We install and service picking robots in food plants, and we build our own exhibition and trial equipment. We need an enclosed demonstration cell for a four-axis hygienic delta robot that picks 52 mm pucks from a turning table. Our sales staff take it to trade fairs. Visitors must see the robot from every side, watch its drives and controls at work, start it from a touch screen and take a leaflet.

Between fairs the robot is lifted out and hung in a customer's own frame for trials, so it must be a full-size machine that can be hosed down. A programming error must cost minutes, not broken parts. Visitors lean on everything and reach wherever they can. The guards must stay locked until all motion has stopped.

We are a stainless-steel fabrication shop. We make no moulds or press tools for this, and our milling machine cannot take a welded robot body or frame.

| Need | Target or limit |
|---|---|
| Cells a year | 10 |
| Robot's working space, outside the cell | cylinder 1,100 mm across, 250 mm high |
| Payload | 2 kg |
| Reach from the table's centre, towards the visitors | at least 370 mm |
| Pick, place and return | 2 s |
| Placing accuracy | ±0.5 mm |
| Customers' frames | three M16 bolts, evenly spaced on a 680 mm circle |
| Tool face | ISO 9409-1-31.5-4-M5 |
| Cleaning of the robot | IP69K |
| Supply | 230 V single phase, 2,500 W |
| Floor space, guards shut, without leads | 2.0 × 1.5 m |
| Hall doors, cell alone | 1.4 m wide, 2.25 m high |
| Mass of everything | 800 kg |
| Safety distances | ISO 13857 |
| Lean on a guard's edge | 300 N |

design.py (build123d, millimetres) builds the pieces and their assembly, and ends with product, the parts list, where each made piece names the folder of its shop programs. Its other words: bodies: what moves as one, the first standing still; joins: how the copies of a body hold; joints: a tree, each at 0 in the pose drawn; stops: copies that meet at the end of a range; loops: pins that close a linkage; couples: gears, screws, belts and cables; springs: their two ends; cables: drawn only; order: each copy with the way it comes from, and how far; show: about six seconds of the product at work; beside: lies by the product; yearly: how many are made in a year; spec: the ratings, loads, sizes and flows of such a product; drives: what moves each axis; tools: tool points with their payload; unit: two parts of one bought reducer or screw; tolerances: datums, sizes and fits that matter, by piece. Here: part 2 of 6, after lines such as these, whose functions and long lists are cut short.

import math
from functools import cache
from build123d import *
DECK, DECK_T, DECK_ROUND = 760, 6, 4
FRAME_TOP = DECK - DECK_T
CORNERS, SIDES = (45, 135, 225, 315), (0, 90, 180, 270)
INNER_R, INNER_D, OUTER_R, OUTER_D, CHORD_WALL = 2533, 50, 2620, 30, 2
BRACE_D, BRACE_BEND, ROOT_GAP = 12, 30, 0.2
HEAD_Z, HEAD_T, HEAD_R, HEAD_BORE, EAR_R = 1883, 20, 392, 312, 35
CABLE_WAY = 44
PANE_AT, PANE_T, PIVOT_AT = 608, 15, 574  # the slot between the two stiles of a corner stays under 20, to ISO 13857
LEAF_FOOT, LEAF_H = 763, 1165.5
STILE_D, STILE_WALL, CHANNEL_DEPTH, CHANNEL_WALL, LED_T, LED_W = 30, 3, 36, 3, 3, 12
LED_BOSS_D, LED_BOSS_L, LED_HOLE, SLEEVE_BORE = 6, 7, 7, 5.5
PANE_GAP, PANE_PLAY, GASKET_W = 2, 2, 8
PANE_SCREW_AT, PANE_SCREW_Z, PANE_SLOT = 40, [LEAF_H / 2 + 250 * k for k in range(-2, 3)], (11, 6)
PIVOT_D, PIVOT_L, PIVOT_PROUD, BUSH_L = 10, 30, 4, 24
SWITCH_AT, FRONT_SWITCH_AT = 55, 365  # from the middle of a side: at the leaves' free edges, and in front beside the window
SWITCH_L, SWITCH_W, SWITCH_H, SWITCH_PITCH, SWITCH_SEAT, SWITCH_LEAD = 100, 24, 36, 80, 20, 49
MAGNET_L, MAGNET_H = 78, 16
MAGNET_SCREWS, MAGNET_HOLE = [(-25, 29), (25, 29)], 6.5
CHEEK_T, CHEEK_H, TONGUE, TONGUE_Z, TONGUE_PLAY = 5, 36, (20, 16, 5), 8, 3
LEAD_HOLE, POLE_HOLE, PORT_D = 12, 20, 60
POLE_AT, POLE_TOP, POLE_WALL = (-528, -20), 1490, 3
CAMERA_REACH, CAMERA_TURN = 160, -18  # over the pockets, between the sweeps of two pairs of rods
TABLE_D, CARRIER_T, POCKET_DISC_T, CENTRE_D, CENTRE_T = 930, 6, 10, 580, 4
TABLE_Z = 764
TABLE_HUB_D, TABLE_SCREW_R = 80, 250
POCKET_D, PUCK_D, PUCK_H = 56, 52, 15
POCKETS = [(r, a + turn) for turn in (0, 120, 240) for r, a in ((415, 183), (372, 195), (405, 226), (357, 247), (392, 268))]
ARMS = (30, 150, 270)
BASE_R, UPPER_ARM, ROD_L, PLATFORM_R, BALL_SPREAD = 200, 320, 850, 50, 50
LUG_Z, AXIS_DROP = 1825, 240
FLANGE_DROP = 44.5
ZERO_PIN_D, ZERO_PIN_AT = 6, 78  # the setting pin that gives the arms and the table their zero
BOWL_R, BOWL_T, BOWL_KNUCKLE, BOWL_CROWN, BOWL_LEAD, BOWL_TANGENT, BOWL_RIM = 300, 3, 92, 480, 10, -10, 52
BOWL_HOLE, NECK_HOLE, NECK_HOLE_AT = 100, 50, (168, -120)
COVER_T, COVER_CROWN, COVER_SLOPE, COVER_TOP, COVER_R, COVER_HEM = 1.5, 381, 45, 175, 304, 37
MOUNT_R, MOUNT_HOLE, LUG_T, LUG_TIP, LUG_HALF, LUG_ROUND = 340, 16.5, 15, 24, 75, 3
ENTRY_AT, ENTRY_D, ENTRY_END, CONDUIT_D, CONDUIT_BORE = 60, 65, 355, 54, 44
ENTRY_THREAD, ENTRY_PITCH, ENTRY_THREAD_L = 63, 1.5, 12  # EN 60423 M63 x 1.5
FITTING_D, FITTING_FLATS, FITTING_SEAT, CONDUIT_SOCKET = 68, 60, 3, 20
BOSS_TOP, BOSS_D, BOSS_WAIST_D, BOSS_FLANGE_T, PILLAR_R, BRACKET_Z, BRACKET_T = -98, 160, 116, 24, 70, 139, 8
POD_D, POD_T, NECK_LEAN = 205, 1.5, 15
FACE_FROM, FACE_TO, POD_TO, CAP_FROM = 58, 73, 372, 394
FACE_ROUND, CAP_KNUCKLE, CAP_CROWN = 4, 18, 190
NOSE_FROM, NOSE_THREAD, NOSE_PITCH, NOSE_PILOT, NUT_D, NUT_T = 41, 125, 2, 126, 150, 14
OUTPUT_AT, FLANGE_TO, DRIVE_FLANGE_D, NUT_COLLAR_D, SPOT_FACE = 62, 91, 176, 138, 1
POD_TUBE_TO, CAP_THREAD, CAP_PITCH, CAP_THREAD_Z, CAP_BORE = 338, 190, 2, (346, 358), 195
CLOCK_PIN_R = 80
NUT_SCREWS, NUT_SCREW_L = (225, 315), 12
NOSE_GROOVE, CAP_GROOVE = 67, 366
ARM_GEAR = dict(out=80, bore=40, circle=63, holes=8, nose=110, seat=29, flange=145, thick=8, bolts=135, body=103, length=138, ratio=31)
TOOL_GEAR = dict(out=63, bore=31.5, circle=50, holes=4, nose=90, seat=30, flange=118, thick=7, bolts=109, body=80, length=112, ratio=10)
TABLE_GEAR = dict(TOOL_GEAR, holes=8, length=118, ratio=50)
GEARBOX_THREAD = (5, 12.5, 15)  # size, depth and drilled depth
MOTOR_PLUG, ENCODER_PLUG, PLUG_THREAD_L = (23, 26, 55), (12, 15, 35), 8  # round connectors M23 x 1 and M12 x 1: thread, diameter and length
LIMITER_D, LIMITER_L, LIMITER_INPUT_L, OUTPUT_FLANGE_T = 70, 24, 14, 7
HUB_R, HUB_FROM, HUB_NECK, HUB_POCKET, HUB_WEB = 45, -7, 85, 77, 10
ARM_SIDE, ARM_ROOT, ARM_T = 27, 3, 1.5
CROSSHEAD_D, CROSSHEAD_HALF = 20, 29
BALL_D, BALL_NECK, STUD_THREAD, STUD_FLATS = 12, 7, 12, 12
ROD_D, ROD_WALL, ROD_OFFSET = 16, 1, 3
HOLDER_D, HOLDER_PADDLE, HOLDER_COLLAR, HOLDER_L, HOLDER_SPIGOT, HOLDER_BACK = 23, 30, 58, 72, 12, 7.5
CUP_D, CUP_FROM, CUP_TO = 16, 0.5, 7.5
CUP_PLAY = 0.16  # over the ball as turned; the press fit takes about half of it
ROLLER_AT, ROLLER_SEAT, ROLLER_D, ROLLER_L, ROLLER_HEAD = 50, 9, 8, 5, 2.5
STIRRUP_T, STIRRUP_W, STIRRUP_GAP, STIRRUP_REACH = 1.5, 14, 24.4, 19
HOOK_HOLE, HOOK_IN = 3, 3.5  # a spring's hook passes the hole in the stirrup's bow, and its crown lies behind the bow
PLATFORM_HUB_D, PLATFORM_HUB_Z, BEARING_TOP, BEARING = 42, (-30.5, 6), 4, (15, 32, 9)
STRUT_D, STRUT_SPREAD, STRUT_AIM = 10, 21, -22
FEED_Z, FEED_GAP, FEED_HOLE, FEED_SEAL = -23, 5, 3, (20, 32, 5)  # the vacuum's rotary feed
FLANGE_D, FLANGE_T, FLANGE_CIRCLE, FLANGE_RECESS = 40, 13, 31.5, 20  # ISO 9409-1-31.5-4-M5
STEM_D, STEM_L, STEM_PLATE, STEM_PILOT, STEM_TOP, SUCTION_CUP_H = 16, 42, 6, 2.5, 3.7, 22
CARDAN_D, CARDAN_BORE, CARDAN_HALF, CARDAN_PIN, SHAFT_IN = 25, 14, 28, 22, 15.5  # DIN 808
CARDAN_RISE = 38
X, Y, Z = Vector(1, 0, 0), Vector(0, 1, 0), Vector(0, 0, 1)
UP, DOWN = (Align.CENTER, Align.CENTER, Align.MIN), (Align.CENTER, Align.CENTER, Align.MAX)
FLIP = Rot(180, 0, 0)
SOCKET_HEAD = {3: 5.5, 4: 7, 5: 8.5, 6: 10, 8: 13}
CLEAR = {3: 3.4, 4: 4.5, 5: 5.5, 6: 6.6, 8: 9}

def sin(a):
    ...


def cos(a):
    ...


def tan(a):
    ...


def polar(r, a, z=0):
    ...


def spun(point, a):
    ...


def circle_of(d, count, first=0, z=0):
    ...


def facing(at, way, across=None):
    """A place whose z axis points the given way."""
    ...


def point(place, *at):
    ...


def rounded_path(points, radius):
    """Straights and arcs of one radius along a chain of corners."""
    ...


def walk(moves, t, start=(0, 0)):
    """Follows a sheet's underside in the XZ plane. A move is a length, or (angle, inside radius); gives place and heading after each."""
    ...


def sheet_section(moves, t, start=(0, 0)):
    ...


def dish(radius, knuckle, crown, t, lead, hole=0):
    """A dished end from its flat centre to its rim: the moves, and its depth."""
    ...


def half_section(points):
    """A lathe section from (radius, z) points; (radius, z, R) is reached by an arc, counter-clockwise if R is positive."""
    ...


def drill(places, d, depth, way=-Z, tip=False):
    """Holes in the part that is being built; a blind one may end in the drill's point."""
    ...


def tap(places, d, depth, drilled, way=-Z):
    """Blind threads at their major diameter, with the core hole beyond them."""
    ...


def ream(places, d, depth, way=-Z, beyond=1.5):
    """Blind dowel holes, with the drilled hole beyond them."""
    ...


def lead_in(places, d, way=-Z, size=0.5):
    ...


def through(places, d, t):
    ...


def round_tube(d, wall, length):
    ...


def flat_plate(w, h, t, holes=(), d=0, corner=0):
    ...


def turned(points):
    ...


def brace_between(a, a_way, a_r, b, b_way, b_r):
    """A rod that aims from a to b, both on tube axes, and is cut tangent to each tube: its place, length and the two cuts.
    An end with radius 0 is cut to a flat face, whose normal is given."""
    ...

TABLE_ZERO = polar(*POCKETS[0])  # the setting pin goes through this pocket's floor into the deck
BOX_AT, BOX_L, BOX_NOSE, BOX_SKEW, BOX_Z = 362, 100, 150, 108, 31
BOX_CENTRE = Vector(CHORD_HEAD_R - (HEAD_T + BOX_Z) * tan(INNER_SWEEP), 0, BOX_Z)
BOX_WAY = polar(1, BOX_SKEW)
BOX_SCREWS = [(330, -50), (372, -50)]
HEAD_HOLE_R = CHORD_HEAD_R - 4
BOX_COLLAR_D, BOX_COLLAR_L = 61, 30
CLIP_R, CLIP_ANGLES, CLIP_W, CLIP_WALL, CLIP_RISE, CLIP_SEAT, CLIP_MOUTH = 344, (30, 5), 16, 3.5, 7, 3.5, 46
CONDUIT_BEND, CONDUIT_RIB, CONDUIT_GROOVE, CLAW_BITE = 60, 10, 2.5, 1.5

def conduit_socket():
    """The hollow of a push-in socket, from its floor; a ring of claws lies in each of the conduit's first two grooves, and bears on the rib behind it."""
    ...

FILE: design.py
@cache
def make_conduit_box():
    """An elbow box that leads the conduit's cables down into one inner chord; the robot's cover lifts past it."""
    with BuildPart() as p:
        with BuildSketch():
            with Locations((BOX_AT, 0)):
                RectangleRounded(BOX_L, 80, 12)
        extrude(amount=2 * BOX_Z - 2)
        with BuildSketch():
            with Locations(*[(x, y * 0.8) for x, y in BOX_SCREWS]):
                SlotOverall(38, 16, rotation=90)
        extrude(amount=4)
        with Locations(facing(BOX_CENTRE + BOX_WAY * 20, BOX_WAY)):
            Cylinder(CONDUIT_D / 2 + 1.5, BOX_NOSE - 20, align=UP)
        with Locations(facing(BOX_CENTRE + BOX_WAY * BOX_NOSE, -BOX_WAY)):
            Cylinder(BOX_COLLAR_D / 2, BOX_COLLAR_L, align=UP)
        with Locations((BOX_AT, 0, 3)):
            Box(BOX_L - 14, 66, 2 * BOX_Z - 8, align=UP, mode=Mode.SUBTRACT)
        drill([BOX_CENTRE], CONDUIT_BORE, BOX_NOSE, BOX_WAY)
        revolve(facing(BOX_CENTRE + BOX_WAY * (BOX_NOSE - CONDUIT_SOCKET), BOX_WAY) * conduit_socket(), Axis(BOX_CENTRE, BOX_WAY), mode=Mode.SUBTRACT)
        through([(HEAD_HOLE_R - 6, 0)], CABLE_WAY + 10, 4)
        through(BOX_SCREWS, CLEAR[5], 4)
    return p.part


BOX = Rot(0, 0, CORNERS[3]) * Pos(0, 0, HEAD_Z + HEAD_T)
CONDUIT_Z, CLIP_STEP = HEAD_Z + HEAD_T + CLIP_RISE + CONDUIT_D / 2, CLIP_ANGLES[0] - CLIP_ANGLES[1]
# The conduit loops up behind a truss and runs round the head plate outside its bore, so the cover lifts straight past it.
CONDUIT_CORNERS = [polar(ENTRY_END + FITTING_SEAT, ENTRY_AT, LUG_Z), polar(439, ENTRY_AT, LUG_Z), polar(494, 72, LUG_Z - 16), polar(520, 78, CONDUIT_Z - 5), polar(372, 55.5, CONDUIT_Z),
                   *[polar(CLIP_R / cos(CLIP_STEP / 2), CLIP_ANGLES[0] + (0.5 - k) * CLIP_STEP, CONDUIT_Z) for k in range(3)],
                   *[point(BOX, BOX_CENTRE + BOX_WAY * (BOX_NOSE + out)) for out in (20, -CONDUIT_SOCKET)]]
CONDUIT_PATH = rounded_path(CONDUIT_CORNERS, CONDUIT_BEND)


def along_path(path, count):
    """Places at even steps along a path, which follow it without twisting."""
    across, places = (path % 0).cross(Z + X * 0.01), []
    for k in range(count + 1):
        way = path % (k / count)
        across = (across - way * across.dot(way)).normalized()
        places.append(facing(path @ (k / count), way, across))
    return places


@cache
def make_conduit():
    places = along_path(CONDUIT_PATH, 2 * round(CONDUIT_PATH.length / CONDUIT_RIB))
    ribs = [at * Wire.make_circle(CONDUIT_D / 2 - CONDUIT_GROOVE * (k % 2)) for k, at in enumerate(places)]
    bore = [at * Wire.make_circle(CONDUIT_BORE / 2) for at in (places[0] * Pos(0, 0, -1), *places[2:-2:2], places[-1] * Pos(0, 0, 1))]
    with BuildPart() as p:
        add(Solid.make_loft(ribs, ruled=True))
        add(Solid.make_loft(bore, ruled=True), mode=Mode.SUBTRACT)
    return p.part


# ---------------------------------------------------------------- guard leaves; z is the pivot, x runs along the pane, y points into the cell
CHANNEL_W = PANE_T + PANE_PLAY + 2 * CHANNEL_WALL
CHANNEL_HOLES = [Vector(CHANNEL_W / 2, PANE_SCREW_AT - STILE_D / 2, z) for z in PANE_SCREW_Z]
LED_AT = STILE_D / 2 + CHANNEL_WALL
PANE_FROM = LED_AT + LED_T + 1
PANE_W = PIVOT_AT - PANE_GAP - PANE_FROM
BUSH_COLLAR = LEAF_FOOT - DECK
STILE_HOLE, CHANNEL_LED_HOLE = (STILE_D / 2, 0, LEAF_H / 2), (0, 0, LEAF_H / 2)
SLEEVE_R = PIVOT_D / 2 - 0.02
PIVOT_SLEEVE = [(SLEEVE_BORE / 2 + 0.7, 0), (SLEEVE_R, 0), (SLEEVE_R, PIVOT_L - 1), (SLEEVE_R - 1, PIVOT_L), (SLEEVE_BORE / 2 + 0.7, PIVOT_L), (SLEEVE_BORE / 2, PIVOT_L - 0.7), (SLEEVE_BORE / 2, 0.7)]
PIVOT_BUSH = [(PIVOT_D / 2 + 0.6, -BUSH_COLLAR), (STILE_D / 2, -BUSH_COLLAR), (STILE_D / 2, 0), (STILE_D / 2 - STILE_WALL + 0.04, 0), (STILE_D / 2 - STILE_WALL + 0.04, BUSH_L - 2),
              (STILE_D / 2 - STILE_WALL - 0.6, BUSH_L), (PIVOT_D / 2 + 0.1, BUSH_L), (PIVOT_D / 2 + 0.1, 0.5 - BUSH_COLLAR)]


@cache
def make_stile():
    """The light's lead enters it at half height and hangs on its axis, so a swing of the leaf only twists the lead, over 0.7 m"""
    with BuildPart() as p:
        add(round_tube(STILE_D, STILE_WALL, LEAF_H))
        drill([STILE_HOLE], LED_HOLE, 2 * STILE_WALL, -X)
    return p.part


@cache
def make_pane_channel():
    with BuildPart() as p:
        with BuildSketch():
            Rectangle(CHANNEL_W, CHANNEL_DEPTH, align=(Align.CENTER, Align.MIN))
            with Locations((0, CHANNEL_WALL)):
                Rectangle(PANE_T + PANE_PLAY, CHANNEL_DEPTH, align=(Align.CENTER, Align.MIN), mode=Mode.SUBTRACT)
        extrude(amount=LEAF_H)
        drill(CHANNEL_HOLES, 3, CHANNEL_W, -X)
        drill(CHANNEL_HOLES, 4.1, CHANNEL_W / 2, -X)
        drill([CHANNEL_LED_HOLE], LED_HOLE, CHANNEL_WALL, Y)
    return p.part


@cache
def make_pivot_bush():
    """Its shank is knurled for the tube's raw bore."""
    return turned(PIVOT_BUSH)


@cache
def make_pivot_sleeve():
    """The lower pivot, welded into the deck from below; the light's lead passes through it into the leg"""
    return turned(PIVOT_SLEEVE)


PANE_HOLES = [(PANE_SCREW_AT - PANE_FROM - PANE_W / 2, z - LEAF_H / 2) for z in PANE_SCREW_Z]


def notch_at(switch_at):
    return Vector(PIVOT_AT - switch_at - PANE_FROM - PANE_W / 2, -LEAF_H / 2, 0)


def magnet_holes(switch_at):
    return [notch_at(switch_at) + Vector(at) for at in MAGNET_SCREWS]


def pane(switch_at):
    """Hangs on its middle hole; slots leave the acrylic room to grow. The guard magnet lies in the notch at its foot and is screwed through it.
    A lean of 300 N on the free edge brings it 40 nearer to an elbow that passes 70 inside."""
    with BuildPart() as p:
        with BuildSketch():
            RectangleRounded(PANE_W, LEAF_H, 2)
            with Locations(*PANE_HOLES[:2], *PANE_HOLES[3:]):
                SlotOverall(*PANE_SLOT, rotation=90, mode=Mode.SUBTRACT)
            with Locations(notch_at(switch_at)):
                RectangleRounded(MAGNET_L + 6, 2 * MAGNET_H + 1, 3, mode=Mode.SUBTRACT)
        extrude(amount=PANE_T)
        through(PANE_HOLES[2:3], CLEAR[4], PANE_T)
        through(magnet_holes(switch_at), MAGNET_HOLE, PANE_T)
    return p.part


@cache
def make_pane():
    return pane(SWITCH_AT)


@cache
def make_front_pane():
    return pane(FRONT_SWITCH_AT)


SHOULDER_L = CHANNEL_W - CHANNEL_WALL


@cache
def make_pane_screw():
    """A shoulder screw, which seats on the channel's far flange and leaves the acrylic free."""
    with BuildPart() as p:
        revolve(half_section([(0, -SHOULDER_L - 4), (1.5, -SHOULDER_L - 4), (1.5, -SHOULDER_L), (2, -SHOULDER_L), (2, 0), (3, 0), (3, 2.6), (2.6, 3), (0, 3)]), Axis.Z)
        with BuildSketch(Plane.XY.offset(3)):
            RegularPolygon(1, 6, major_radius=False)
        extrude(amount=-2, mode=Mode.SUBTRACT)
    return p.part


@cache
def make_pane_gasket():
    """Two hard strips, chosen to suit the sheet's thickness, pack the pane at the channel's root and mouth: it slides as it grows, but cannot rock"""
    return flat_plate(GASKET_W, PANE_PLAY, LEAF_H - 4)


@cache
def make_led_strip():
    """Fed at its middle, through a moulded boss that grips the lead."""
    with BuildPart() as p:
        Box(LED_T, LED_W, LEAF_H - 20, align=(Align.MIN, Align.CENTER, Align.CENTER))
        with Locations(facing((0, 0, 0), -X)):
            Cylinder(LED_BOSS_D / 2, LED_BOSS_L, align=UP)
    return p.part


@cache
def make_guard_switch():
    """The leaf's stop. Its bolt drops through the magnet's tongue in the slot."""
    with BuildPart() as p:
        Box(SWITCH_L, SWITCH_W, SWITCH_H, align=UP)
        fillet(p.edges().filter_by(Axis.X).group_by(Axis.Z)[-1], 3)
        holes = [(x * SWITCH_PITCH / 2, 0, SWITCH_H) for x in (-1, 1)]
        drill(holes, CLEAR[5], SWITCH_H)
        drill(holes, 10, SWITCH_H - SWITCH_SEAT)
        with Locations((0, -SWITCH_W / 2, BUSH_COLLAR + TONGUE_Z)):
            Box(TONGUE[0] + 2 * TONGUE_PLAY, TONGUE[1] + TONGUE_PLAY, TONGUE[2] + 2 * TONGUE_PLAY, align=(Align.CENTER, Align.MIN, Align.CENTER), mode=Mode.SUBTRACT)
    return p.part


MAGNET_THREADS = [(x, 0, z) for x, z in MAGNET_SCREWS]


@cache
def make_guard_magnet():
    """Its steel cheek lies between the pane's inner face, y = 0, and the switch, so a push loads no screw; a pull goes from the tongue through two screws to the outer face."""
    with BuildPart() as p:
        Box(MAGNET_L, PANE_T, MAGNET_H, align=(Align.CENTER, Align.MAX, Align.MIN))
        Box(MAGNET_L, CHEEK_T, CHEEK_H, align=(Align.CENTER, Align.MIN, Align.MIN))
        with Locations((0, CHEEK_T, TONGUE_Z)):
            Box(*TONGUE, align=(Align.CENTER, Align.MIN, Align.CENTER))
        through([(0, CHEEK_T + TONGUE[1] / 2)], 8, MAGNET_H)
        drill(MAGNET_THREADS, 5, CHEEK_T, Y)
    return p.part


@cache
def make_camera_pole():
    return round_tube(OUTER_D, POLE_WALL, POLE_TOP - DECK)


CAMERA_SCREWS = [(CAMERA_REACH + x, 0) for x in (-13, 13)]


@cache
def make_camera_arm():
    with BuildPart() as p:
        with BuildSketch():
            with Locations((CAMERA_REACH / 2, 0)):
                SlotCenterToCenter(CAMERA_REACH, 48)
        extrude(amount=5)
        through([(0, 0)], POLE_HOLE, 5)
        through(CAMERA_SCREWS, CLEAR[4], 5)
    return p.part


@cache
def make_camera():
    with BuildPart() as p:
        Box(46, 46, 62, align=UP)
        chamfer(p.edges().filter_by(Axis.Z), 3)
        revolve(half_section([(0, 62), (19, 62), (19, 90), (16, 90), (14, 84), (0, 84)]), Axis.Z)
        drill([(x - CAMERA_REACH, y, 0) for x, y in CAMERA_SCREWS], 4, 9, Z)
    return p.part


# ---------------------------------------------------------------- table
TABLE_SEAT_T = FRAME_TOP - TABLE_Z + TABLE_GEAR["seat"]
TABLE_SEAT_R = TABLE_GEAR["nose"] / 2 + 0.15  # room for the weld's shrinkage
TABLE_SEAT = [(TABLE_SEAT_R + 0.5, 0), (69.5, 0), (70, 0.5), (70, TABLE_SEAT_T), (TABLE_SEAT_R + 0.5, TABLE_SEAT_T), (TABLE_SEAT_R, TABLE_SEAT_T - 0.5), (TABLE_SEAT_R, 0.5)]
TABLE_HUB_T = 3.5
TABLE_HUB = [(0, -CARRIER_T - 5), (15.24, -CARRIER_T - 5), (15.74, -CARRIER_T - 4.5), (15.74, 0), (TABLE_HUB_D / 2, 0), (TABLE_HUB_D / 2, TABLE_HUB_T - 0.5), (TABLE_HUB_D / 2 - 0.5, TABLE_HUB_T), (0, TABLE_HUB_T)]
PUCK = [(0, 0), (PUCK_D / 2 - 1, 0), (PUCK_D / 2, 1), (PUCK_D / 2, PUCK_H - 1), (PUCK_D / 2 - 1, PUCK_H), (0, PUCK_H)]
TABLE_SCREWS = circle_of(2 * TABLE_SCREW_R, 6)


def flange_bolts(gear, z=0):
    return circle_of(gear["bolts"], 8, 22.5, z)


def output_bolts(gear, z=0):
    return circle_of(gear["circle"], gear["holes"], 0, z)


def output_screws(gear, z=0):
    """Of eight holes the first is for a dowel."""
    return output_bolts(gear, z)[gear["holes"] == 8:]


@cache
def make_table_seat():
    """Welded under the deck; carries the table's gearbox"""
    with BuildPart() as p:
        revolve(half_section(TABLE_SEAT), Axis.Z)
        tap(flange_bolts(TABLE_GEAR), *GEARBOX_THREAD, Z)
    return p.part


@cache
def make_table_hub():
    with BuildPart() as p:
        revolve(half_section(TABLE_HUB), Axis.Z)
        through(output_screws(TABLE_GEAR), CLEAR[6], TABLE_HUB_T)
    return p.part


@cache
def make_table_carrier():
    with BuildPart() as p:
        Cylinder(TABLE_D / 2 - 3, CARRIER_T, align=UP)
        through([(0, 0)], TABLE_GEAR["bore"] + 0.3, CARRIER_T)
        through(output_screws(TABLE_GEAR), CLEAR[6], CARRIER_T)
        through(TABLE_SCREWS, 5, CARRIER_T)
        through([TABLE_ZERO], ZERO_PIN_D, CARRIER_T)
    return p.part


@cache
def make_pocket_disc():
    with BuildPart() as p:
        Cylinder(TABLE_D / 2, POCKET_DISC_T, align=UP)
        through([(0, 0)], TABLE_HUB_D + 0.5, POCKET_DISC_T)
        through([polar(r, a) for r, a in POCKETS], POCKET_D, POCKET_DISC_T)
        through(TABLE_SCREWS, 8, POCKET_DISC_T)
    return p.part


@cache
def make_centre_disc():
    with BuildPart() as p:
        Cylinder(CENTRE_D / 2, CENTRE_T, align=UP)
        through(TABLE_SCREWS, 6, CENTRE_T)
    return p.part


@cache
def make_puck():
    return turned(PUCK)


# ---------------------------------------------------------------- servo motors and gearboxes, as bought
def motor_bolts(motor, z=0):
    return circle_of(motor["circle"], 4, 45, z)


def clamp_seat(gear):
    """Where the head of the screw bears that draws the slit hub shut on the motor's shaft."""
    return Vector(14.2, 4, gear["length"] - 16)


def gear_case(gear, motor):
    """z runs from the output face to the motor's flange."""
    nose, out, seat = gear["nose"] / 2 - 0.01, gear["out"] / 2 + 0.05, gear["seat"]
    with BuildPart() as p:
        revolve(half_section([(0, 7), (nose - 1, 7), (nose, 8), (nose, seat), (gear["flange"] / 2, seat), (gear["flange"] / 2, seat + gear["thick"]), (nose, seat + gear["thick"]),
                              (nose, gear["body"] - 20), (nose - 6, gear["body"] - 14), (nose - 6, gear["body"]), (0, gear["body"])]), Axis.Z)
        with BuildSketch(Plane.XY.offset(gear["body"])):
            RectangleRounded(motor["square"], motor["square"], 5)
        extrude(amount=gear["length"] - gear["body"])
        revolve(half_section([(0, 0), (out, 0), (out, 19.95), (out + 6, 19.95), (out + 6, 45.05), (out, 45.05), (out, 56), (21, 56), (21, gear["length"] - 4),
                              (motor["pilot"] / 2, gear["length"] - 4), (motor["pilot"] / 2, gear["length"]), (0, gear["length"])]), Axis.Z, mode=Mode.SUBTRACT)
        drill(flange_bolts(gear, seat), CLEAR[5], gear["thick"], Z)
        drill(motor_bolts(motor, gear["length"]), motor["screw"], 18)
        drill([clamp_seat(gear)], 8, motor["square"], Y)
    return p.part


def gear_output(gear):
    """The output flange with its planet carrier and the shoulders of its taper bearings."""
    out, bore = gear["out"] / 2, gear["bore"] / 2
    with BuildPart() as p:
        revolve(half_section([(0, 7), (bore, 7), (bore, 0), (out, 0), (out, 20), (out + 6, 20), (out + 6, 45), (out, 45), (out, 55), (8.05, 55), (8.05, 40), (0, 40)]), Axis.Z)
        drill(output_bolts(gear), 6, 15, Z)
    return p.part


def gear_input(gear, motor):
    """The sun shaft with the hub that clamps the motor's shaft."""
    floor, top = gear["length"] - motor["reach"] - 2, gear["length"] - 8
    with BuildPart() as p:
        revolve(half_section([(0, 40.05), (8, 40.05), (8, floor - 6), (19, floor - 6), (19, top), (motor["shaft"] / 2, top), (motor["shaft"] / 2, floor), (0, floor)]), Axis.Z)
        with Locations((0, 0, top)):
            Box(20, 1.5, top - floor, align=(Align.MIN, Align.CENTER, Align.MAX), mode=Mode.SUBTRACT)
        drill([clamp_seat(gear)], 7.5, 20, Y)
        drill([clamp_seat(gear)], CLEAR[4], 4, -Y)
        drill([clamp_seat(gear)], 4, 24, -Y)
    return p.part


def motor_outline(motor):
    with BuildSketch() as sketch:
        Rectangle(motor["square"], motor["square"])
        chamfer(sketch.vertices(), motor["square"] - (motor["circle"] - SOCKET_HEAD[motor["screw"]] - 1) * cos(45))
    return sketch.sketch


def power_plug(motor):
    """The face of the power socket. An arm motor's two sockets are turned to the pod's mouth, and their plugs stand out of it."""
    if motor["rear_sockets"]:
        return facing((0, motor["square"] / 2 + 17, motor["stator"] + 25), Z, X)
    return facing((0, motor["square"] / 2 + 12, motor["stator"] - 49), -Z)


def encoder_plug(motor):
    if motor["rear_sockets"]:
        return facing((-motor["square"] / 2 - 12, 0, motor["brake"] + 20), Z, X)
    return facing((17, motor["square"] / 2 + 7, motor["brake"] + 3), -Z, X)


@cache
def round_plug(thread, d, length):
    """A keyed plug, locked by turning its sleeve; the socket's face lies at z = 0."""
    end = length - PLUG_THREAD_L
    return turned([(0, 0), (thread / 2, 0), (thread / 2, -PLUG_THREAD_L), (d / 2, -PLUG_THREAD_L), (d / 2, end - 8), (d / 2 - 3, end), (0, end)])


def motor_stator(motor):
    """z runs from the flange to the encoder."""
    shaft = motor["shaft"] / 2 + 0.05
    with BuildPart() as p:
        with BuildSketch():
            RectangleRounded(motor["square"], motor["square"], 5)
        extrude(amount=motor["thick"])
        extrude(motor_outline(motor), motor["stator"])
        with Locations(FLIP):
            Cylinder(motor["pilot"] / 2 - 0.01, 3, align=UP)
        with Locations(power_plug(motor)):
            d, barrel, foot = (MOTOR_PLUG[0], 28, 5) if motor["rear_sockets"] else (22, 20, 0)
            Cylinder(d / 2, barrel, align=DOWN)
            with Locations((0, -foot / 2, -barrel)):
                Box(26, 26 + foot, 26, align=DOWN)
        revolve(half_section([(0, -3), (shaft, -3), (shaft, 17.95), (motor["rotor"] / 2 + 0.6, 17.95), (motor["rotor"] / 2 + 0.6, motor["stator"] - 13.95),
                              (shaft, motor["stator"] - 13.95), (shaft, motor["stator"]), (0, motor["stator"])]), Axis.Z, mode=Mode.SUBTRACT)
        through(motor_bolts(motor), CLEAR[motor["screw"]], motor["thick"])
    return p.part


def motor_rotor(motor):
    """Shaft, magnets, brake disc and encoder disc."""
    shaft, pack, disc = motor["shaft"] / 2, motor["rotor"] / 2, motor["stator"] + 8
    return turned([(0, -motor["reach"]), (shaft, -motor["reach"]), (shaft, 18), (pack, 18), (pack, motor["stator"] - 14), (shaft, motor["stator"] - 14), (shaft, disc), (pack, disc), (pack, disc + 4),
                   (5, disc + 4), (5, motor["brake"] + 8), (16, motor["brake"] + 8), (16, motor["brake"] + 10), (0, motor["brake"] + 10)])


def motor_brake(motor):
    with BuildPart() as p:
        extrude(Pos(0, 0, motor["stator"]) * motor_outline(motor), motor["brake"] - motor["stator"])
        drill([(0, 0, motor["stator"])], motor["rotor"] + 3, 12.3, Z)
        drill([(0, 0, motor["brake"])], 12, motor["brake"] - motor["stator"])
    return p.part


def motor_encoder(motor):
    with BuildPart() as p:
        extrude(Pos(0, 0, motor["brake"]) * motor_outline(motor), motor["length"] - motor["brake"])
        fillet(p.edges().group_by(Axis.Z)[-1], 3)
        with Locations(encoder_plug(motor)):
            if motor["rear_sockets"]:
                Cylinder(ENCODER_PLUG[0] / 2, 9, align=DOWN)
                with Locations((2, 0, -9)):
                    Box(22, 18, 11, align=DOWN)
            else:
                Box(22, 16, 18, align=DOWN)
        drill([(0, 0, motor["brake"])], 40, 14, Z)
    return p.part


# ---------------------------------------------------------------- robot body
BOWL_DISH, BOWL_DEPTH = dish(BOWL_R, BOWL_KNUCKLE, BOWL_CROWN, BOWL_T, BOWL_LEAD, BOWL_HOLE)
BOWL_MOVES = BOWL_DISH + [BOWL_RIM - BOWL_TANGENT]
BOWL_FOOT = BOWL_TANGENT - BOWL_DEPTH
CROWN_CENTRE = BOWL_TANGENT + math.sqrt((BOWL_CROWN - BOWL_KNUCKLE) ** 2 - (BOWL_R - BOWL_KNUCKLE) ** 2)


def bowl_z(r):
    """The height of the bowl's outside at a radius."""
    inner = BOWL_R - BOWL_KNUCKLE
    if r < inner * BOWL_CROWN / (BOWL_CROWN - BOWL_KNUCKLE):
        return max(CROWN_CENTRE - math.sqrt(BOWL_CROWN**2 - r * r), BOWL_FOOT)
    return BOWL_TANGENT - math.sqrt(max(BOWL_KNUCKLE**2 - (r - inner) ** 2, 0))


def bowl_holes():
    """The cable holes to the three necks and to the entry tube: a point on the outside, and the way in."""
    necks = [spun((*NECK_HOLE_AT, bowl_z(math.hypot(*NECK_HOLE_AT)) - BOWL_FOOT), a) for a in ARMS]
    return [(at, (Z * (CROWN_CENTRE - BOWL_FOOT) - at).normalized()) for at in necks] + [(polar(BOWL_R, ENTRY_AT, -BOWL_FOOT), polar(-1, ENTRY_AT))]


@cache
def make_bowl():
    with BuildPart() as p:
        revolve(sheet_section(BOWL_MOVES, BOWL_T, (BOWL_HOLE / 2, 0)), Axis.Z)
        for at, way in bowl_holes():
            drill([at - way], NECK_HOLE, 12, way)
    return p.part


def cover_moves():
    """From the bolt hole over the dome and the brim to the hem."""
    dome = [(COVER_CROWN - 20 - COVER_T) * sin(3) - 4.5, (3, 20), (COVER_SLOPE - 3, COVER_CROWN - COVER_T), (-COVER_SLOPE, 22)]
    r, z, _ = walk(dome, COVER_T, (4.5, 0))[-1]
    return dome + [COVER_R - r - 3 - COVER_T, (90, 3), COVER_TOP - COVER_HEM - z - 3 - COVER_T]


COVER_BRIM = COVER_TOP - walk(cover_moves(), COVER_T)[4][1] - COVER_T


@cache
def make_cover():
    with BuildPart() as p:
        revolve(sheet_section(cover_moves(), COVER_T, (4.5, 0)), Axis.Z)
    return p.part


@cache
def make_cover_seal():
    """Sticks under the cover's brim; the bowl's rim presses a third of the way into the foam."""
    return turned([(BOWL_R - 13.5, COVER_BRIM - 6), (BOWL_R + 1.5, COVER_BRIM - 6), (BOWL_R + 1.5, COVER_BRIM - 2), (BOWL_R - 0.5, COVER_BRIM), (BOWL_R - 13.5, COVER_BRIM)])


def on_lug_rim(at):
    return at.X > BOWL_R + LUG_ROUND


@cache
def make_lug():
    root = math.sqrt(BOWL_R**2 - LUG_HALF**2)
    slope = math.degrees(math.atan2(LUG_HALF, MOUNT_R - root) - math.asin(LUG_TIP / math.hypot(LUG_HALF, MOUNT_R - root)))
    with BuildPart() as p:
        with BuildSketch() as outline:
            Polygon((root, LUG_HALF), (root - 10, 0), (root, -LUG_HALF), (MOUNT_R + LUG_TIP / sin(slope), 0), align=None)
            fillet(outline.vertices().sort_by(Axis.X)[-1], LUG_TIP)
            Circle(BOWL_R + 0.1, mode=Mode.SUBTRACT)
            Rectangle(3 * BOWL_R, 2 * LUG_HALF - 10, mode=Mode.INTERSECT)
        extrude(amount=LUG_T)
        fillet([edge for edge in p.edges().filter_by(Plane.XY) if on_lug_rim(edge @ 0.5)], LUG_ROUND)
        through([(MOUNT_R, 0)], MOUNT_HOLE, LUG_T)
    return p.part


ENTRY_L = ENTRY_END - BOWL_R
ENTRY_R, ENTRY_RELIEF = ENTRY_THREAD / 2, (ENTRY_L - ENTRY_THREAD_L - 3, ENTRY_L - ENTRY_THREAD_L)
ENTRY_TUBE = [(CONDUIT_BORE / 2 + 1, -8), (NECK_HOLE / 2 - 0.6, -8), (NECK_HOLE / 2 - 0.15, -7.5), (NECK_HOLE / 2 - 0.15, 0), (ENTRY_D / 2, 0), (ENTRY_D / 2, ENTRY_RELIEF[0]),
              (ENTRY_R - 1.2, ENTRY_RELIEF[0]), (ENTRY_R - 1.2, ENTRY_RELIEF[1]), (ENTRY_R, ENTRY_RELIEF[1]), (ENTRY_R, ENTRY_L - 1), (ENTRY_R - 1, ENTRY_L),
              (CONDUIT_BORE / 2 + 1, ENTRY_L), (CONDUIT_BORE / 2, ENTRY_L - 1), (CONDUIT_BORE / 2, -7)]


@cache
def make_entry_tube():
    """Its end is threaded for the conduit's fitting"""
    return turned(ENTRY_TUBE)


# The centre boss, the torque limiter and the drive shaft count z from the limiter's output face, under the fourth gearbox.
BOSS_H = TOOL_GEAR["seat"] + LIMITER_L
TOOL_OUTPUT_Z = BOSS_TOP - BOSS_H
BOSS_SEAT = BOWL_FOOT + BOWL_T - TOOL_OUTPUT_Z
BOSS_BORE_R, BOSS_ROOM_R = TOOL_GEAR["nose"] / 2 + 0.02, LIMITER_D / 2 + 2
CENTRE_BOSS = [(18, -24), (BOWL_HOLE / 2 - 3.2, -24), (BOWL_HOLE / 2 - 0.2, -21), (BOWL_HOLE / 2 - 0.2, BOSS_SEAT), (BOSS_WAIST_D / 2, BOSS_SEAT), (BOSS_WAIST_D / 2, BOSS_H - BOSS_FLANGE_T),
               (BOSS_D / 2 - 1, BOSS_H - BOSS_FLANGE_T), (BOSS_D / 2, BOSS_H - BOSS_FLANGE_T + 1), (BOSS_D / 2, BOSS_H - 0.5), (BOSS_D / 2 - 0.5, BOSS_H), (BOSS_BORE_R + 0.5, BOSS_H), (BOSS_BORE_R, BOSS_H - 0.5),
               (BOSS_BORE_R, LIMITER_L + 5), (BOSS_ROOM_R, LIMITER_L + 5), (BOSS_ROOM_R, -15), (12, -15), (12, -17), (17.5, -17), (17.5, -23.5)]
PILLARS, PILLAR_L = circle_of(2 * PILLAR_R, 2), BRACKET_Z - BOSS_TOP
PILLAR = [(0, -13), (4, -13), (5, -12), (5, -3), (3.9, -3), (3.9, 0), (8, 0), (8, PILLAR_L), (0, PILLAR_L)]


@cache
def make_centre_boss():
    """Finished before it is welded in; the seam lies at its thick foot, well away from the gearbox's seat."""
    with BuildPart() as p:
        revolve(half_section(CENTRE_BOSS), Axis.Z)
        tap(flange_bolts(TOOL_GEAR, BOSS_H), *GEARBOX_THREAD)
        tap([at + Z * BOSS_H for at in PILLARS], 10, 16, 19)
    return p.part


@cache
def make_cover_pillar():
    """Screws into the centre boss, by a tommy bar. Before bracket and cover go on, the two pillars take the M8 eye bolts by which the robot is hoisted"""
    with BuildPart() as p:
        revolve(half_section(PILLAR), Axis.Z)
        tap([Z * PILLAR_L], 8, 18, 22)
        drill([(0, 8, PILLAR_L - 40)], 5, 16, -Y)
    return p.part


@cache
def make_cover_bracket():
    with BuildPart() as p:
        with BuildSketch():
            SlotCenterToCenter(2 * PILLAR_R, 30)
        extrude(amount=BRACKET_T)
        through(PILLARS, CLEAR[8], BRACKET_T)
        through([(0, 0)], 8, BRACKET_T)
    return p.part


# ---------------------------------------------------------------- drive pods; z is the arm's axis, y runs up the neck
POD_R = POD_D / 2
TAPER = math.degrees(math.asin((HUB_R - CROSSHEAD_D / 2) / UPPER_ARM))


def up_to_bowl(x, z):
    """How far the neck rises from the pod's axis until it meets the bowl."""
    y = 120
    for _ in range(40):
        r = math.hypot(BASE_R + x * cos(NECK_LEAN) - y * sin(NECK_LEAN), z)
        y += 0.6 * (bowl_z(r) + AXIS_DROP - x * sin(NECK_LEAN) - y * cos(NECK_LEAN))
    return y - ROOT_GAP


def neck_top(a):
    return min(up_to_bowl(r * cos(a), FACE_TO + r * sin(a)) for r in (POD_R, POD_R - POD_T))


def saddle(a):
    """Pod tube and neck meet in a mitre; the angle counts from the face plate's edge."""
    return POD_R * max(sin(a), 0)


def beyond_edge(edge, far):
    """What lies past the cut edge of a rolled half shell about z; the edge stays square to the sheet."""
    return Solid.make_loft([Wire.make_polygon([polar(r, a, z) for r, z in ((POD_R - 6, edge(a)), (POD_R + 4, edge(a)), (POD_R + 4, far), (POD_R - 6, far))]) for a in range(0, 181, 6)])

FACE_T, SEAT_FROM, SEAT_TO = FACE_TO - FACE_FROM, FACE_FROM + SPOT_FACE, FACE_TO - SPOT_FACE
NUT_SEAT_D, FLANGE_SEAT_D = NUT_D + 6, DRIVE_FLANGE_D + 2
ZERO_PIN = spun((ZERO_PIN_AT, -HUB_R - ZERO_PIN_D / 2, 0), TAPER - NECK_LEAN)


def on_face_rim(at):
    return at.Y < POD_R


@cache
def make_face_plate():
    """Its bore, seats and pin holes are finished in the loose plate. For welding it is bolted by them to a chilled plug; one fixture holds the three plugs
    and the lugs within 0.2, and the arm axes are then measured into the controller. An upper arm is level when it lies on the setting pin in the outer hole."""
    top = [(x, min(up_to_bowl(x, FACE_FROM), up_to_bowl(x, FACE_TO))) for x in (POD_R * k / 6 for k in range(6, -7, -1))]
    with BuildPart() as p:
        with BuildSketch():
            with BuildLine():
                Line((POD_R, 0), top[0])
                for k in range(0, 12, 2):
                    ThreePointArc(*top[k:k + 3])
                Line(top[-1], (-POD_R, 0))
                ThreePointArc((-POD_R, 0), (0, -POD_R), (POD_R, 0))
            make_face()
        extrude(amount=FACE_T)
        fillet([edge for edge in p.edges().group_by(Axis.Z)[0] if on_face_rim(edge @ 0.5)], FACE_ROUND)
        through([(0, 0)], NOSE_PILOT, FACE_T)
        drill([Z * FACE_T], FLANGE_SEAT_D, SPOT_FACE)
        through([(0, 0)], NUT_SEAT_D, SPOT_FACE)
        lead_in([Z * (FACE_T - SPOT_FACE)], NOSE_PILOT, size=1)
        ream([(0, CLOCK_PIN_R, FACE_T - SPOT_FACE)], 8, 8)
        ream([ZERO_PIN], ZERO_PIN_D, 9, Z)
    return p.part


@cache
def make_pod_tube():
    with BuildPart() as p:
        add(round_tube(POD_D, POD_T, POD_TUBE_TO - FACE_TO))
        add(beyond_edge(lambda a: POD_R * sin(a), -10), mode=Mode.SUBTRACT)
    return p.part


@cache
def make_neck():
    """A half shell about z, which stands on the pod tube and is cut to the bowl."""
    with BuildPart() as p:
        with BuildSketch(Plane.XZ):
            with Locations((POD_R - POD_T, 1.5)):
                Rectangle(POD_T, 200, align=(Align.MIN, Align.MIN))
        revolve(axis=Axis.Z, revolution_arc=180)
        add(beyond_edge(saddle, -10), mode=Mode.SUBTRACT)
        add(beyond_edge(lambda a: neck_top(180 - a), 220), mode=Mode.SUBTRACT)
    return p.part


def groove(r, root, at):
    """The four corners of an O-ring groove, 4 wide."""
    return [(r, at - 2), (root, at - 2), (root, at + 2), (r, at + 2)]


NOSE_R, PILOT_R, SHOULDER_R = NOSE_THREAD / 2, NOSE_PILOT / 2 - 0.08, DRIVE_FLANGE_D / 2  # the pilot leaves room for the face plate's shrinkage in welding
NOSE_GROOVE_R, CAP_GROOVE_R = NOSE_PILOT / 2 - 2.4, CAP_BORE / 2 - 2.4
RELIEF = (NOSE_FROM + NUT_T + 1, NOSE_FROM + NUT_T + 5)
DRIVE_FLANGE = [(50.5, NOSE_FROM), (NOSE_R - 1.5, NOSE_FROM), (NOSE_R, NOSE_FROM + 1.5), *groove(NOSE_R, NOSE_R - 1.6, RELIEF[0] + 2)[:3], (PILOT_R - 0.5, RELIEF[1]), (PILOT_R, RELIEF[1] + 1),
                *groove(PILOT_R, NOSE_GROOVE_R, NOSE_GROOVE), (PILOT_R, SEAT_TO), (SHOULDER_R - 0.5, SEAT_TO), (SHOULDER_R, SEAT_TO + 0.5),
                (SHOULDER_R, FLANGE_TO - 1), (SHOULDER_R - 1, FLANGE_TO), (55.5, FLANGE_TO), (55, FLANGE_TO - 0.5), (55, OUTPUT_AT + 6), (45, OUTPUT_AT + 6), (45, NOSE_FROM + 9), (50, NOSE_FROM + 9), (50, NOSE_FROM + 1)]


@cache
def make_drive_flange():
    """Carries the gearbox; its nose is threaded M125 x 2"""
    with BuildPart() as p:
        revolve(half_section(DRIVE_FLANGE), Axis.Z)
        tap(flange_bolts(ARM_GEAR, FLANGE_TO), *GEARBOX_THREAD)
        ream([(0, CLOCK_PIN_R, SEAT_TO)], 8, 13, Z)
    return p.part


NUT_L, NUT_COLLAR_R = SEAT_FROM - NOSE_FROM, NUT_COLLAR_D / 2
POD_NUT = [(NOSE_R + 1, 0), (NUT_D / 2 - 2, 0), (NUT_D / 2, 2), (NUT_D / 2, NUT_T), (NUT_COLLAR_R, NUT_T), (NUT_COLLAR_R, NUT_L - 0.5), (NUT_COLLAR_R - 0.5, NUT_L), (NOSE_R + 1, NUT_L),
           (NOSE_R + 1, NUT_T), (NOSE_R, NUT_T - 1), (NOSE_R, 1)]
KEY_HOLES = circle_of((NUT_D + NOSE_THREAD) / 2, 4)
NUT_SCREW_HOLES = [(polar(NUT_D / 2, a, NUT_T / 2), polar(-1, a)) for a in NUT_SCREWS]
POD_RING_T = NUT_L - NUT_T - 0.15
POD_RING = [(NUT_COLLAR_R + 0.2, 0), (NUT_D / 2, 0), (NUT_D / 2 + 2, POD_RING_T - 1), (NUT_D / 2 + 2, POD_RING_T), (NUT_COLLAR_R + 0.2, POD_RING_T)]


@cache
def make_pod_nut():
    """Its collar clamps the face plate steel on steel; the plastic ring fills the gap round the collar and carries no load.
    It goes on with anti-seize paste at 180 N m, and two brass-tipped set screws lock it."""
    with BuildPart() as p:
        revolve(half_section(POD_NUT), Axis.Z)
        drill(KEY_HOLES, 6, 7, Z, tip=6)
        for at, way in NUT_SCREW_HOLES:
            drill([at], 6, NUT_D / 2 - NOSE_R + 2, way)
    return p.part


@cache
def make_pod_ring():
    return turned(POD_RING)


CAP_THREAD_R, CAP_BORE_R, SPIGOT_R = CAP_THREAD / 2, CAP_BORE / 2, CAP_BORE / 2 - 0.15
SPIGOT_FROM, CAP_RELIEF = CAP_THREAD_Z[0] + 1, (CAP_THREAD_Z[1] - 1, CAP_THREAD_Z[1] + 3)
POD_MOUTH = [(POD_R - 2, POD_TUBE_TO), (POD_R, POD_TUBE_TO), (POD_R, POD_TO - 0.3), (POD_R - 0.3, POD_TO), (CAP_BORE_R + 0.8, POD_TO), (CAP_BORE_R, POD_TO - 2.5), (CAP_BORE_R, CAP_THREAD_Z[1]),
             (CAP_THREAD_R, CAP_THREAD_Z[1]), (CAP_THREAD_R, CAP_THREAD_Z[0]), (POD_R - 2, CAP_THREAD_Z[0] - 2)]
CAP_RING = [(CAP_THREAD_R - 5, SPIGOT_FROM), (CAP_THREAD_R - 1.5, SPIGOT_FROM), (CAP_THREAD_R, SPIGOT_FROM + 1.5), *groove(CAP_THREAD_R, CAP_THREAD_R - 1.6, CAP_RELIEF[0] + 2)[:3],
            (SPIGOT_R - 0.5, CAP_RELIEF[1]), (SPIGOT_R, CAP_RELIEF[1] + 1), *groove(SPIGOT_R, CAP_GROOVE_R, CAP_GROOVE), (SPIGOT_R, POD_TO), (POD_R - 0.3, POD_TO), (POD_R, POD_TO + 0.3), (POD_R, CAP_FROM),
            (POD_R - 3, CAP_FROM), (POD_R - 3, POD_TO + 4), (CAP_THREAD_R - 5, POD_TO + 4)]
CAP_MOVES, CAP_DEPTH = dish(POD_R, CAP_KNUCKLE, CAP_CROWN, POD_T, 4)


@cache
def make_pod_mouth():
    """A turned ring with the cap's thread and seal bore. Its thin neck is butt-welded to the pod tube and dressed"""
    return turned(POD_MOUTH)


@cache
def make_cap_ring():
    """Screws into the pod's mouth, greased, by a strap wrench. With the cap off a hand reaches the motor's plugs."""
    return turned(CAP_RING)


@cache
def make_pod_cap():
    with BuildPart() as p:
        revolve(sheet_section(CAP_MOVES, POD_T), Axis.Z)
    return p.part


# ---------------------------------------------------------------- upper arm; x runs along it, z along its axis toward the pod
ARM_HUB = [(HUB_POCKET / 2 + 0.5, HUB_FROM), (HUB_R - 1, HUB_FROM), (HUB_R, HUB_FROM + 1), (HUB_R, ARM_SIDE + 1), (HUB_NECK / 2, ARM_SIDE + 3.5), (HUB_NECK / 2, OUTPUT_AT - 3), (HUB_NECK / 2 - 1.2, OUTPUT_AT),
           (19.95, OUTPUT_AT), (19.95, OUTPUT_AT + 4.5), (19.5, OUTPUT_AT + 5), (10, OUTPUT_AT + 5), (10, OUTPUT_AT - HUB_WEB), (HUB_POCKET / 2, OUTPUT_AT - HUB_WEB), (HUB_POCKET / 2, HUB_FROM + 0.5)]
PLUG_R, HUB_GROOVE, HUB_GROOVE_R = HUB_POCKET / 2 - 0.15, 5, HUB_POCKET / 2 - 2
HUB_CAP = [(0, -6), (30, -6), (43, -3.5), (43, -1.5), (40, -1.5), (40, 0), (PLUG_R, 0), *groove(PLUG_R, HUB_GROOVE_R, HUB_GROOVE), (PLUG_R, 9), (PLUG_R - 0.6, 11), (0, 11)]
SPLAY = math.degrees(math.atan((ARM_SIDE - ARM_ROOT) / UPPER_ARM))
STRIP_FROM, STRIP_TO = 12, UPPER_ARM * cos(TAPER) - 5.6


@cache
def make_arm_hub():
    with BuildPart() as p:
        revolve(half_section(ARM_HUB), Axis.Z)
        drill(output_screws(ARM_GEAR, OUTPUT_AT), CLEAR[6], HUB_WEB)
        drill(output_bolts(ARM_GEAR, OUTPUT_AT)[:1], 6, HUB_WEB)
    return p.part


@cache
def make_hub_cap():
    """Its O-ring holds it in the hub; a blade in the step under its rim prises it out."""
    return turned(HUB_CAP)


def arm_side(stretch):
    """A side wall, which butts against the hub, the crosshead and both strips."""
    height = lambda x: (HUB_R - ARM_T - 0.05) / cos(TAPER) - x * tan(TAPER)
    with BuildPart() as p:
        with BuildSketch():
            Polygon(*[(x * stretch, s * height(x)) for x, s in ((20, -1), (UPPER_ARM - 7, -1), (UPPER_ARM - 7, 1), (20, 1))], align=None)
            Circle(HUB_R + 0.1, mode=Mode.SUBTRACT)
            with Locations((UPPER_ARM * stretch, 0)):
                Circle(CROSSHEAD_D / 2 + 0.15, mode=Mode.SUBTRACT)
        extrude(amount=ARM_T)
    return p.part


@cache
def make_arm_inner_wall():
    return arm_side(1)


@cache
def make_arm_outer_wall():
    return arm_side(1 / cos(SPLAY))


@cache
def make_arm_strip():
    edge = lambda u: -ARM_ROOT - (HUB_R * sin(TAPER) + u * cos(TAPER)) * tan(SPLAY)
    with BuildPart() as p:
        with BuildSketch():
            Polygon((STRIP_FROM, edge(STRIP_FROM)), (STRIP_TO, edge(STRIP_TO)), (STRIP_TO, ARM_SIDE), (STRIP_FROM, ARM_SIDE), align=None)
        extrude(amount=ARM_T / 2, both=True)
    return p.part


CROSSHEAD = [(0, -CROSSHEAD_HALF), (CROSSHEAD_D / 2 - 1, -CROSSHEAD_HALF), (CROSSHEAD_D / 2, 1 - CROSSHEAD_HALF), (CROSSHEAD_D / 2, CROSSHEAD_HALF - 1), (CROSSHEAD_D / 2 - 1, CROSSHEAD_HALF), (0, CROSSHEAD_HALF)]


@cache
def make_crosshead():
    with BuildPart() as p:
        revolve(half_section(CROSSHEAD), Axis.Z)
        for s in (1, -1):
            tap([(0, 0, s * CROSSHEAD_HALF)], 8, STUD_THREAD + 2, STUD_THREAD + 5, Z * -s)
    return p.part


STUD_REACH = BALL_SPREAD - CROSSHEAD_HALF
BALL_ROOT = STUD_REACH - math.sqrt(BALL_D**2 - BALL_NECK**2) / 2
BALL_STUD = [(0, -STUD_THREAD), (3.1, -STUD_THREAD), (4, 0.9 - STUD_THREAD), (4, -2), (3.1, -2), (3.1, 0), (7, 0), (7, 5), (BALL_NECK / 2, 12), (BALL_NECK / 2, BALL_ROOT),
             (BALL_D / 2, STUD_REACH, BALL_D / 2), (0, STUD_REACH + BALL_D / 2, BALL_D / 2)]


@cache
def make_ball_stud():
    with BuildPart() as p:
        revolve(half_section(BALL_STUD), Axis.Z)
        with GridLocations(STUD_FLATS + 4, 0, 2, 1):
            Box(4, 16, 12, align=UP, mode=Mode.SUBTRACT)
    return p.part


# ---------------------------------------------------------------- rods; z runs along the rod, x points away from its partner
HOLDER_R, SPIGOT_D = HOLDER_D / 2, ROD_D - 2 * ROD_WALL - 0.1
HOLDER_END = HOLDER_L + HOLDER_SPIGOT
HOLDER = [(0, -HOLDER_R), (HOLDER_R, 0, HOLDER_R), (HOLDER_R, HOLDER_COLLAR), (ROD_D / 2 + 0.5, HOLDER_L), (SPIGOT_D / 2, HOLDER_L), (SPIGOT_D / 2, HOLDER_END - 0.5), (SPIGOT_D / 2 - 0.5, HOLDER_END), (0, HOLDER_END)]
HOLDER_FACE, HOLDER_CORE = CUP_FROM - ROD_OFFSET, (10, 25)
ROLLER_X = -ROD_OFFSET  # on the line through both balls, so that the springs keep their length
SEAT_R = (BALL_D + CUP_PLAY) / 2
CUP = [(math.sqrt(SEAT_R**2 - CUP_FROM**2), CUP_FROM), (CUP_D / 2 + 0.04, CUP_FROM), (CUP_D / 2 + 0.04, CUP_TO - 0.6), (CUP_D / 2 - 0.4, CUP_TO), (1.75, CUP_TO), (1.75, math.sqrt(SEAT_R**2 - 1.75**2))]
CUP[0] += (-SEAT_R,)
ROLLER = [(2.1, 0), (ROLLER_D / 2 - 0.3, 0), (ROLLER_D / 2, 0.3), (ROLLER_D / 2, ROLLER_L), (5.5, ROLLER_L), (5.5, ROLLER_L + ROLLER_HEAD - 0.5), (5, ROLLER_L + ROLLER_HEAD), (2.1, ROLLER_L + ROLLER_HEAD)]
STIRRUP_LEG = STIRRUP_REACH + STIRRUP_W / 2 - 2 * STIRRUP_T
STIRRUP_MOVES = [STIRRUP_LEG, (90, STIRRUP_T), STIRRUP_GAP - 2 * STIRRUP_T, (90, STIRRUP_T), STIRRUP_LEG]
STIRRUP_START = (-STIRRUP_W / 2, -STIRRUP_GAP / 2 - STIRRUP_T)


@cache
def make_rod():
    return round_tube(ROD_D, ROD_WALL, ROD_L - 2 * HOLDER_L)


@cache
def make_cup_holder():
    """The M5 hole behind the cup takes the screw that pushes a worn cup out."""
    with BuildPart() as p:
        revolve(half_section(HOLDER), Axis.Z)
        with Locations((HOLDER_FACE - 10, 0, HOLDER_PADDLE), (HOLDER_BACK + 10, 0, HOLDER_PADDLE)):
            Box(20, 30, 50, align=(Align.CENTER, Align.CENTER, Align.MAX), mode=Mode.SUBTRACT)
        drill([(HOLDER_FACE, 0, 0)], CUP_D, CUP_TO - CUP_FROM, X)
        drill([(HOLDER_FACE, 0, 0)], 5, HOLDER_D, X)
        drill([(0, 0, HOLDER_END)], *HOLDER_CORE, tip=HOLDER_CORE[0])
        for s in (1, -1):
            drill([(ROLLER_X, s * ROLLER_SEAT, ROLLER_AT)], ROLLER_D + 1, 3, Y * s)
        drill([(ROLLER_X, HOLDER_R, ROLLER_AT)], 4, HOLDER_D, -Y)
    return p.part


@cache
def make_cup():
    return turned(CUP)


@cache
def make_roller():
    return turned(ROLLER)


@cache
def make_stirrup():
    """Swivels on two rollers; the spring hooks into the hole in its bow."""
    with BuildPart() as p:
        extrude(sheet_section(STIRRUP_MOVES, STIRRUP_T, STIRRUP_START), STIRRUP_W / 2, both=True)
        with BuildSketch():
            with Locations((STIRRUP_REACH, 0)):
                SlotCenterToCenter(2 * STIRRUP_REACH, STIRRUP_W)
            Circle(ROLLER_D / 2 + 0.15, mode=Mode.SUBTRACT)
        extrude(amount=STIRRUP_GAP, both=True, mode=Mode.INTERSECT)
        drill([(STIRRUP_REACH, 0, 0)], HOOK_HOLE, STIRRUP_T, -X)
    return p.part


# ---------------------------------------------------------------- platform, spindle and tool
BEARING_FOOT = BEARING_TOP - 2 * BEARING[2]
HUB_LOW, HUB_HIGH = PLATFORM_HUB_Z
PLATFORM_HUB = [(16.5, HUB_LOW), (PLATFORM_HUB_D / 2 - 1, HUB_LOW), (PLATFORM_HUB_D / 2, HUB_LOW + 1), (PLATFORM_HUB_D / 2, HUB_HIGH - 1), (PLATFORM_HUB_D / 2 - 1, HUB_HIGH), (14, HUB_HIGH), (14, BEARING_TOP),
                (16, BEARING_TOP), (16, BEARING_FOOT), (16.85, BEARING_FOOT), (16.85, BEARING_FOOT - 1.3), (16, BEARING_FOOT - 1.3), (16, HUB_LOW + 0.5)]
STUB_R, CARDAN_FOOT = CARDAN_BORE / 2 - 0.01, CARDAN_RISE - CARDAN_HALF
FLANGE_BACK, FEED_R = FLANGE_T - FLANGE_DROP, FEED_SEAL[0] / 2
SPINDLE = [(0, 4 - FLANGE_DROP), (FLANGE_RECESS / 2, 4 - FLANGE_DROP), (FLANGE_RECESS / 2, 0.5 - FLANGE_DROP), (FLANGE_RECESS / 2 + 0.5, -FLANGE_DROP), (FLANGE_D / 2 - 0.5, -FLANGE_DROP), (FLANGE_D / 2, 0.5 - FLANGE_DROP),
           (FLANGE_D / 2, FLANGE_BACK - 0.5), (FLANGE_D / 2 - 0.5, FLANGE_BACK), (FEED_R, FLANGE_BACK), (FEED_R, BEARING_FOOT - 1.5), (FEED_R - 0.7, BEARING_FOOT), (7.505, BEARING_FOOT),
           (7.505, BEARING_TOP + 2), (STUB_R, BEARING_TOP + 4), (STUB_R, CARDAN_RISE - SHAFT_IN - 0.5), (STUB_R - 0.5, CARDAN_RISE - SHAFT_IN), (0, CARDAN_RISE - SHAFT_IN)]
SPACER_RING = [(7.55, 0), (9.5, 0), (9.5, CARDAN_FOOT - BEARING_TOP), (7.55, CARDAN_FOOT - BEARING_TOP)]
AIR_PORT = (9.728, 19.5, 8.8, 22.2)  # G1/8: thread and its depth, drill and its depth
STEM = [(0, -STEM_L), (STEM_D / 2 - 1, -STEM_L), (STEM_D / 2, 1 - STEM_L), (STEM_D / 2, -STEM_PLATE), (FLANGE_D / 2 - 0.5, -STEM_PLATE), (FLANGE_D / 2, 0.5 - STEM_PLATE), (FLANGE_D / 2, 0),
        (FLANGE_RECESS / 2 - 0.015, 0), (FLANGE_RECESS / 2 - 0.015, STEM_PILOT - 0.3), (FLANGE_RECESS / 2 - 0.3, STEM_PILOT), (6, STEM_PILOT), (6, STEM_TOP), (0, STEM_TOP)]
FEED_INLET = Vector(0, PLATFORM_HUB_D / 2 - 0.6, FEED_Z)


def platform_strut(side):
    return brace_between(Vector(0, 0, STRUT_AIM), Z, PLATFORM_HUB_D / 2, Vector(PLATFORM_R, side * STRUT_SPREAD, 0), Y, CROSSHEAD_D / 2)
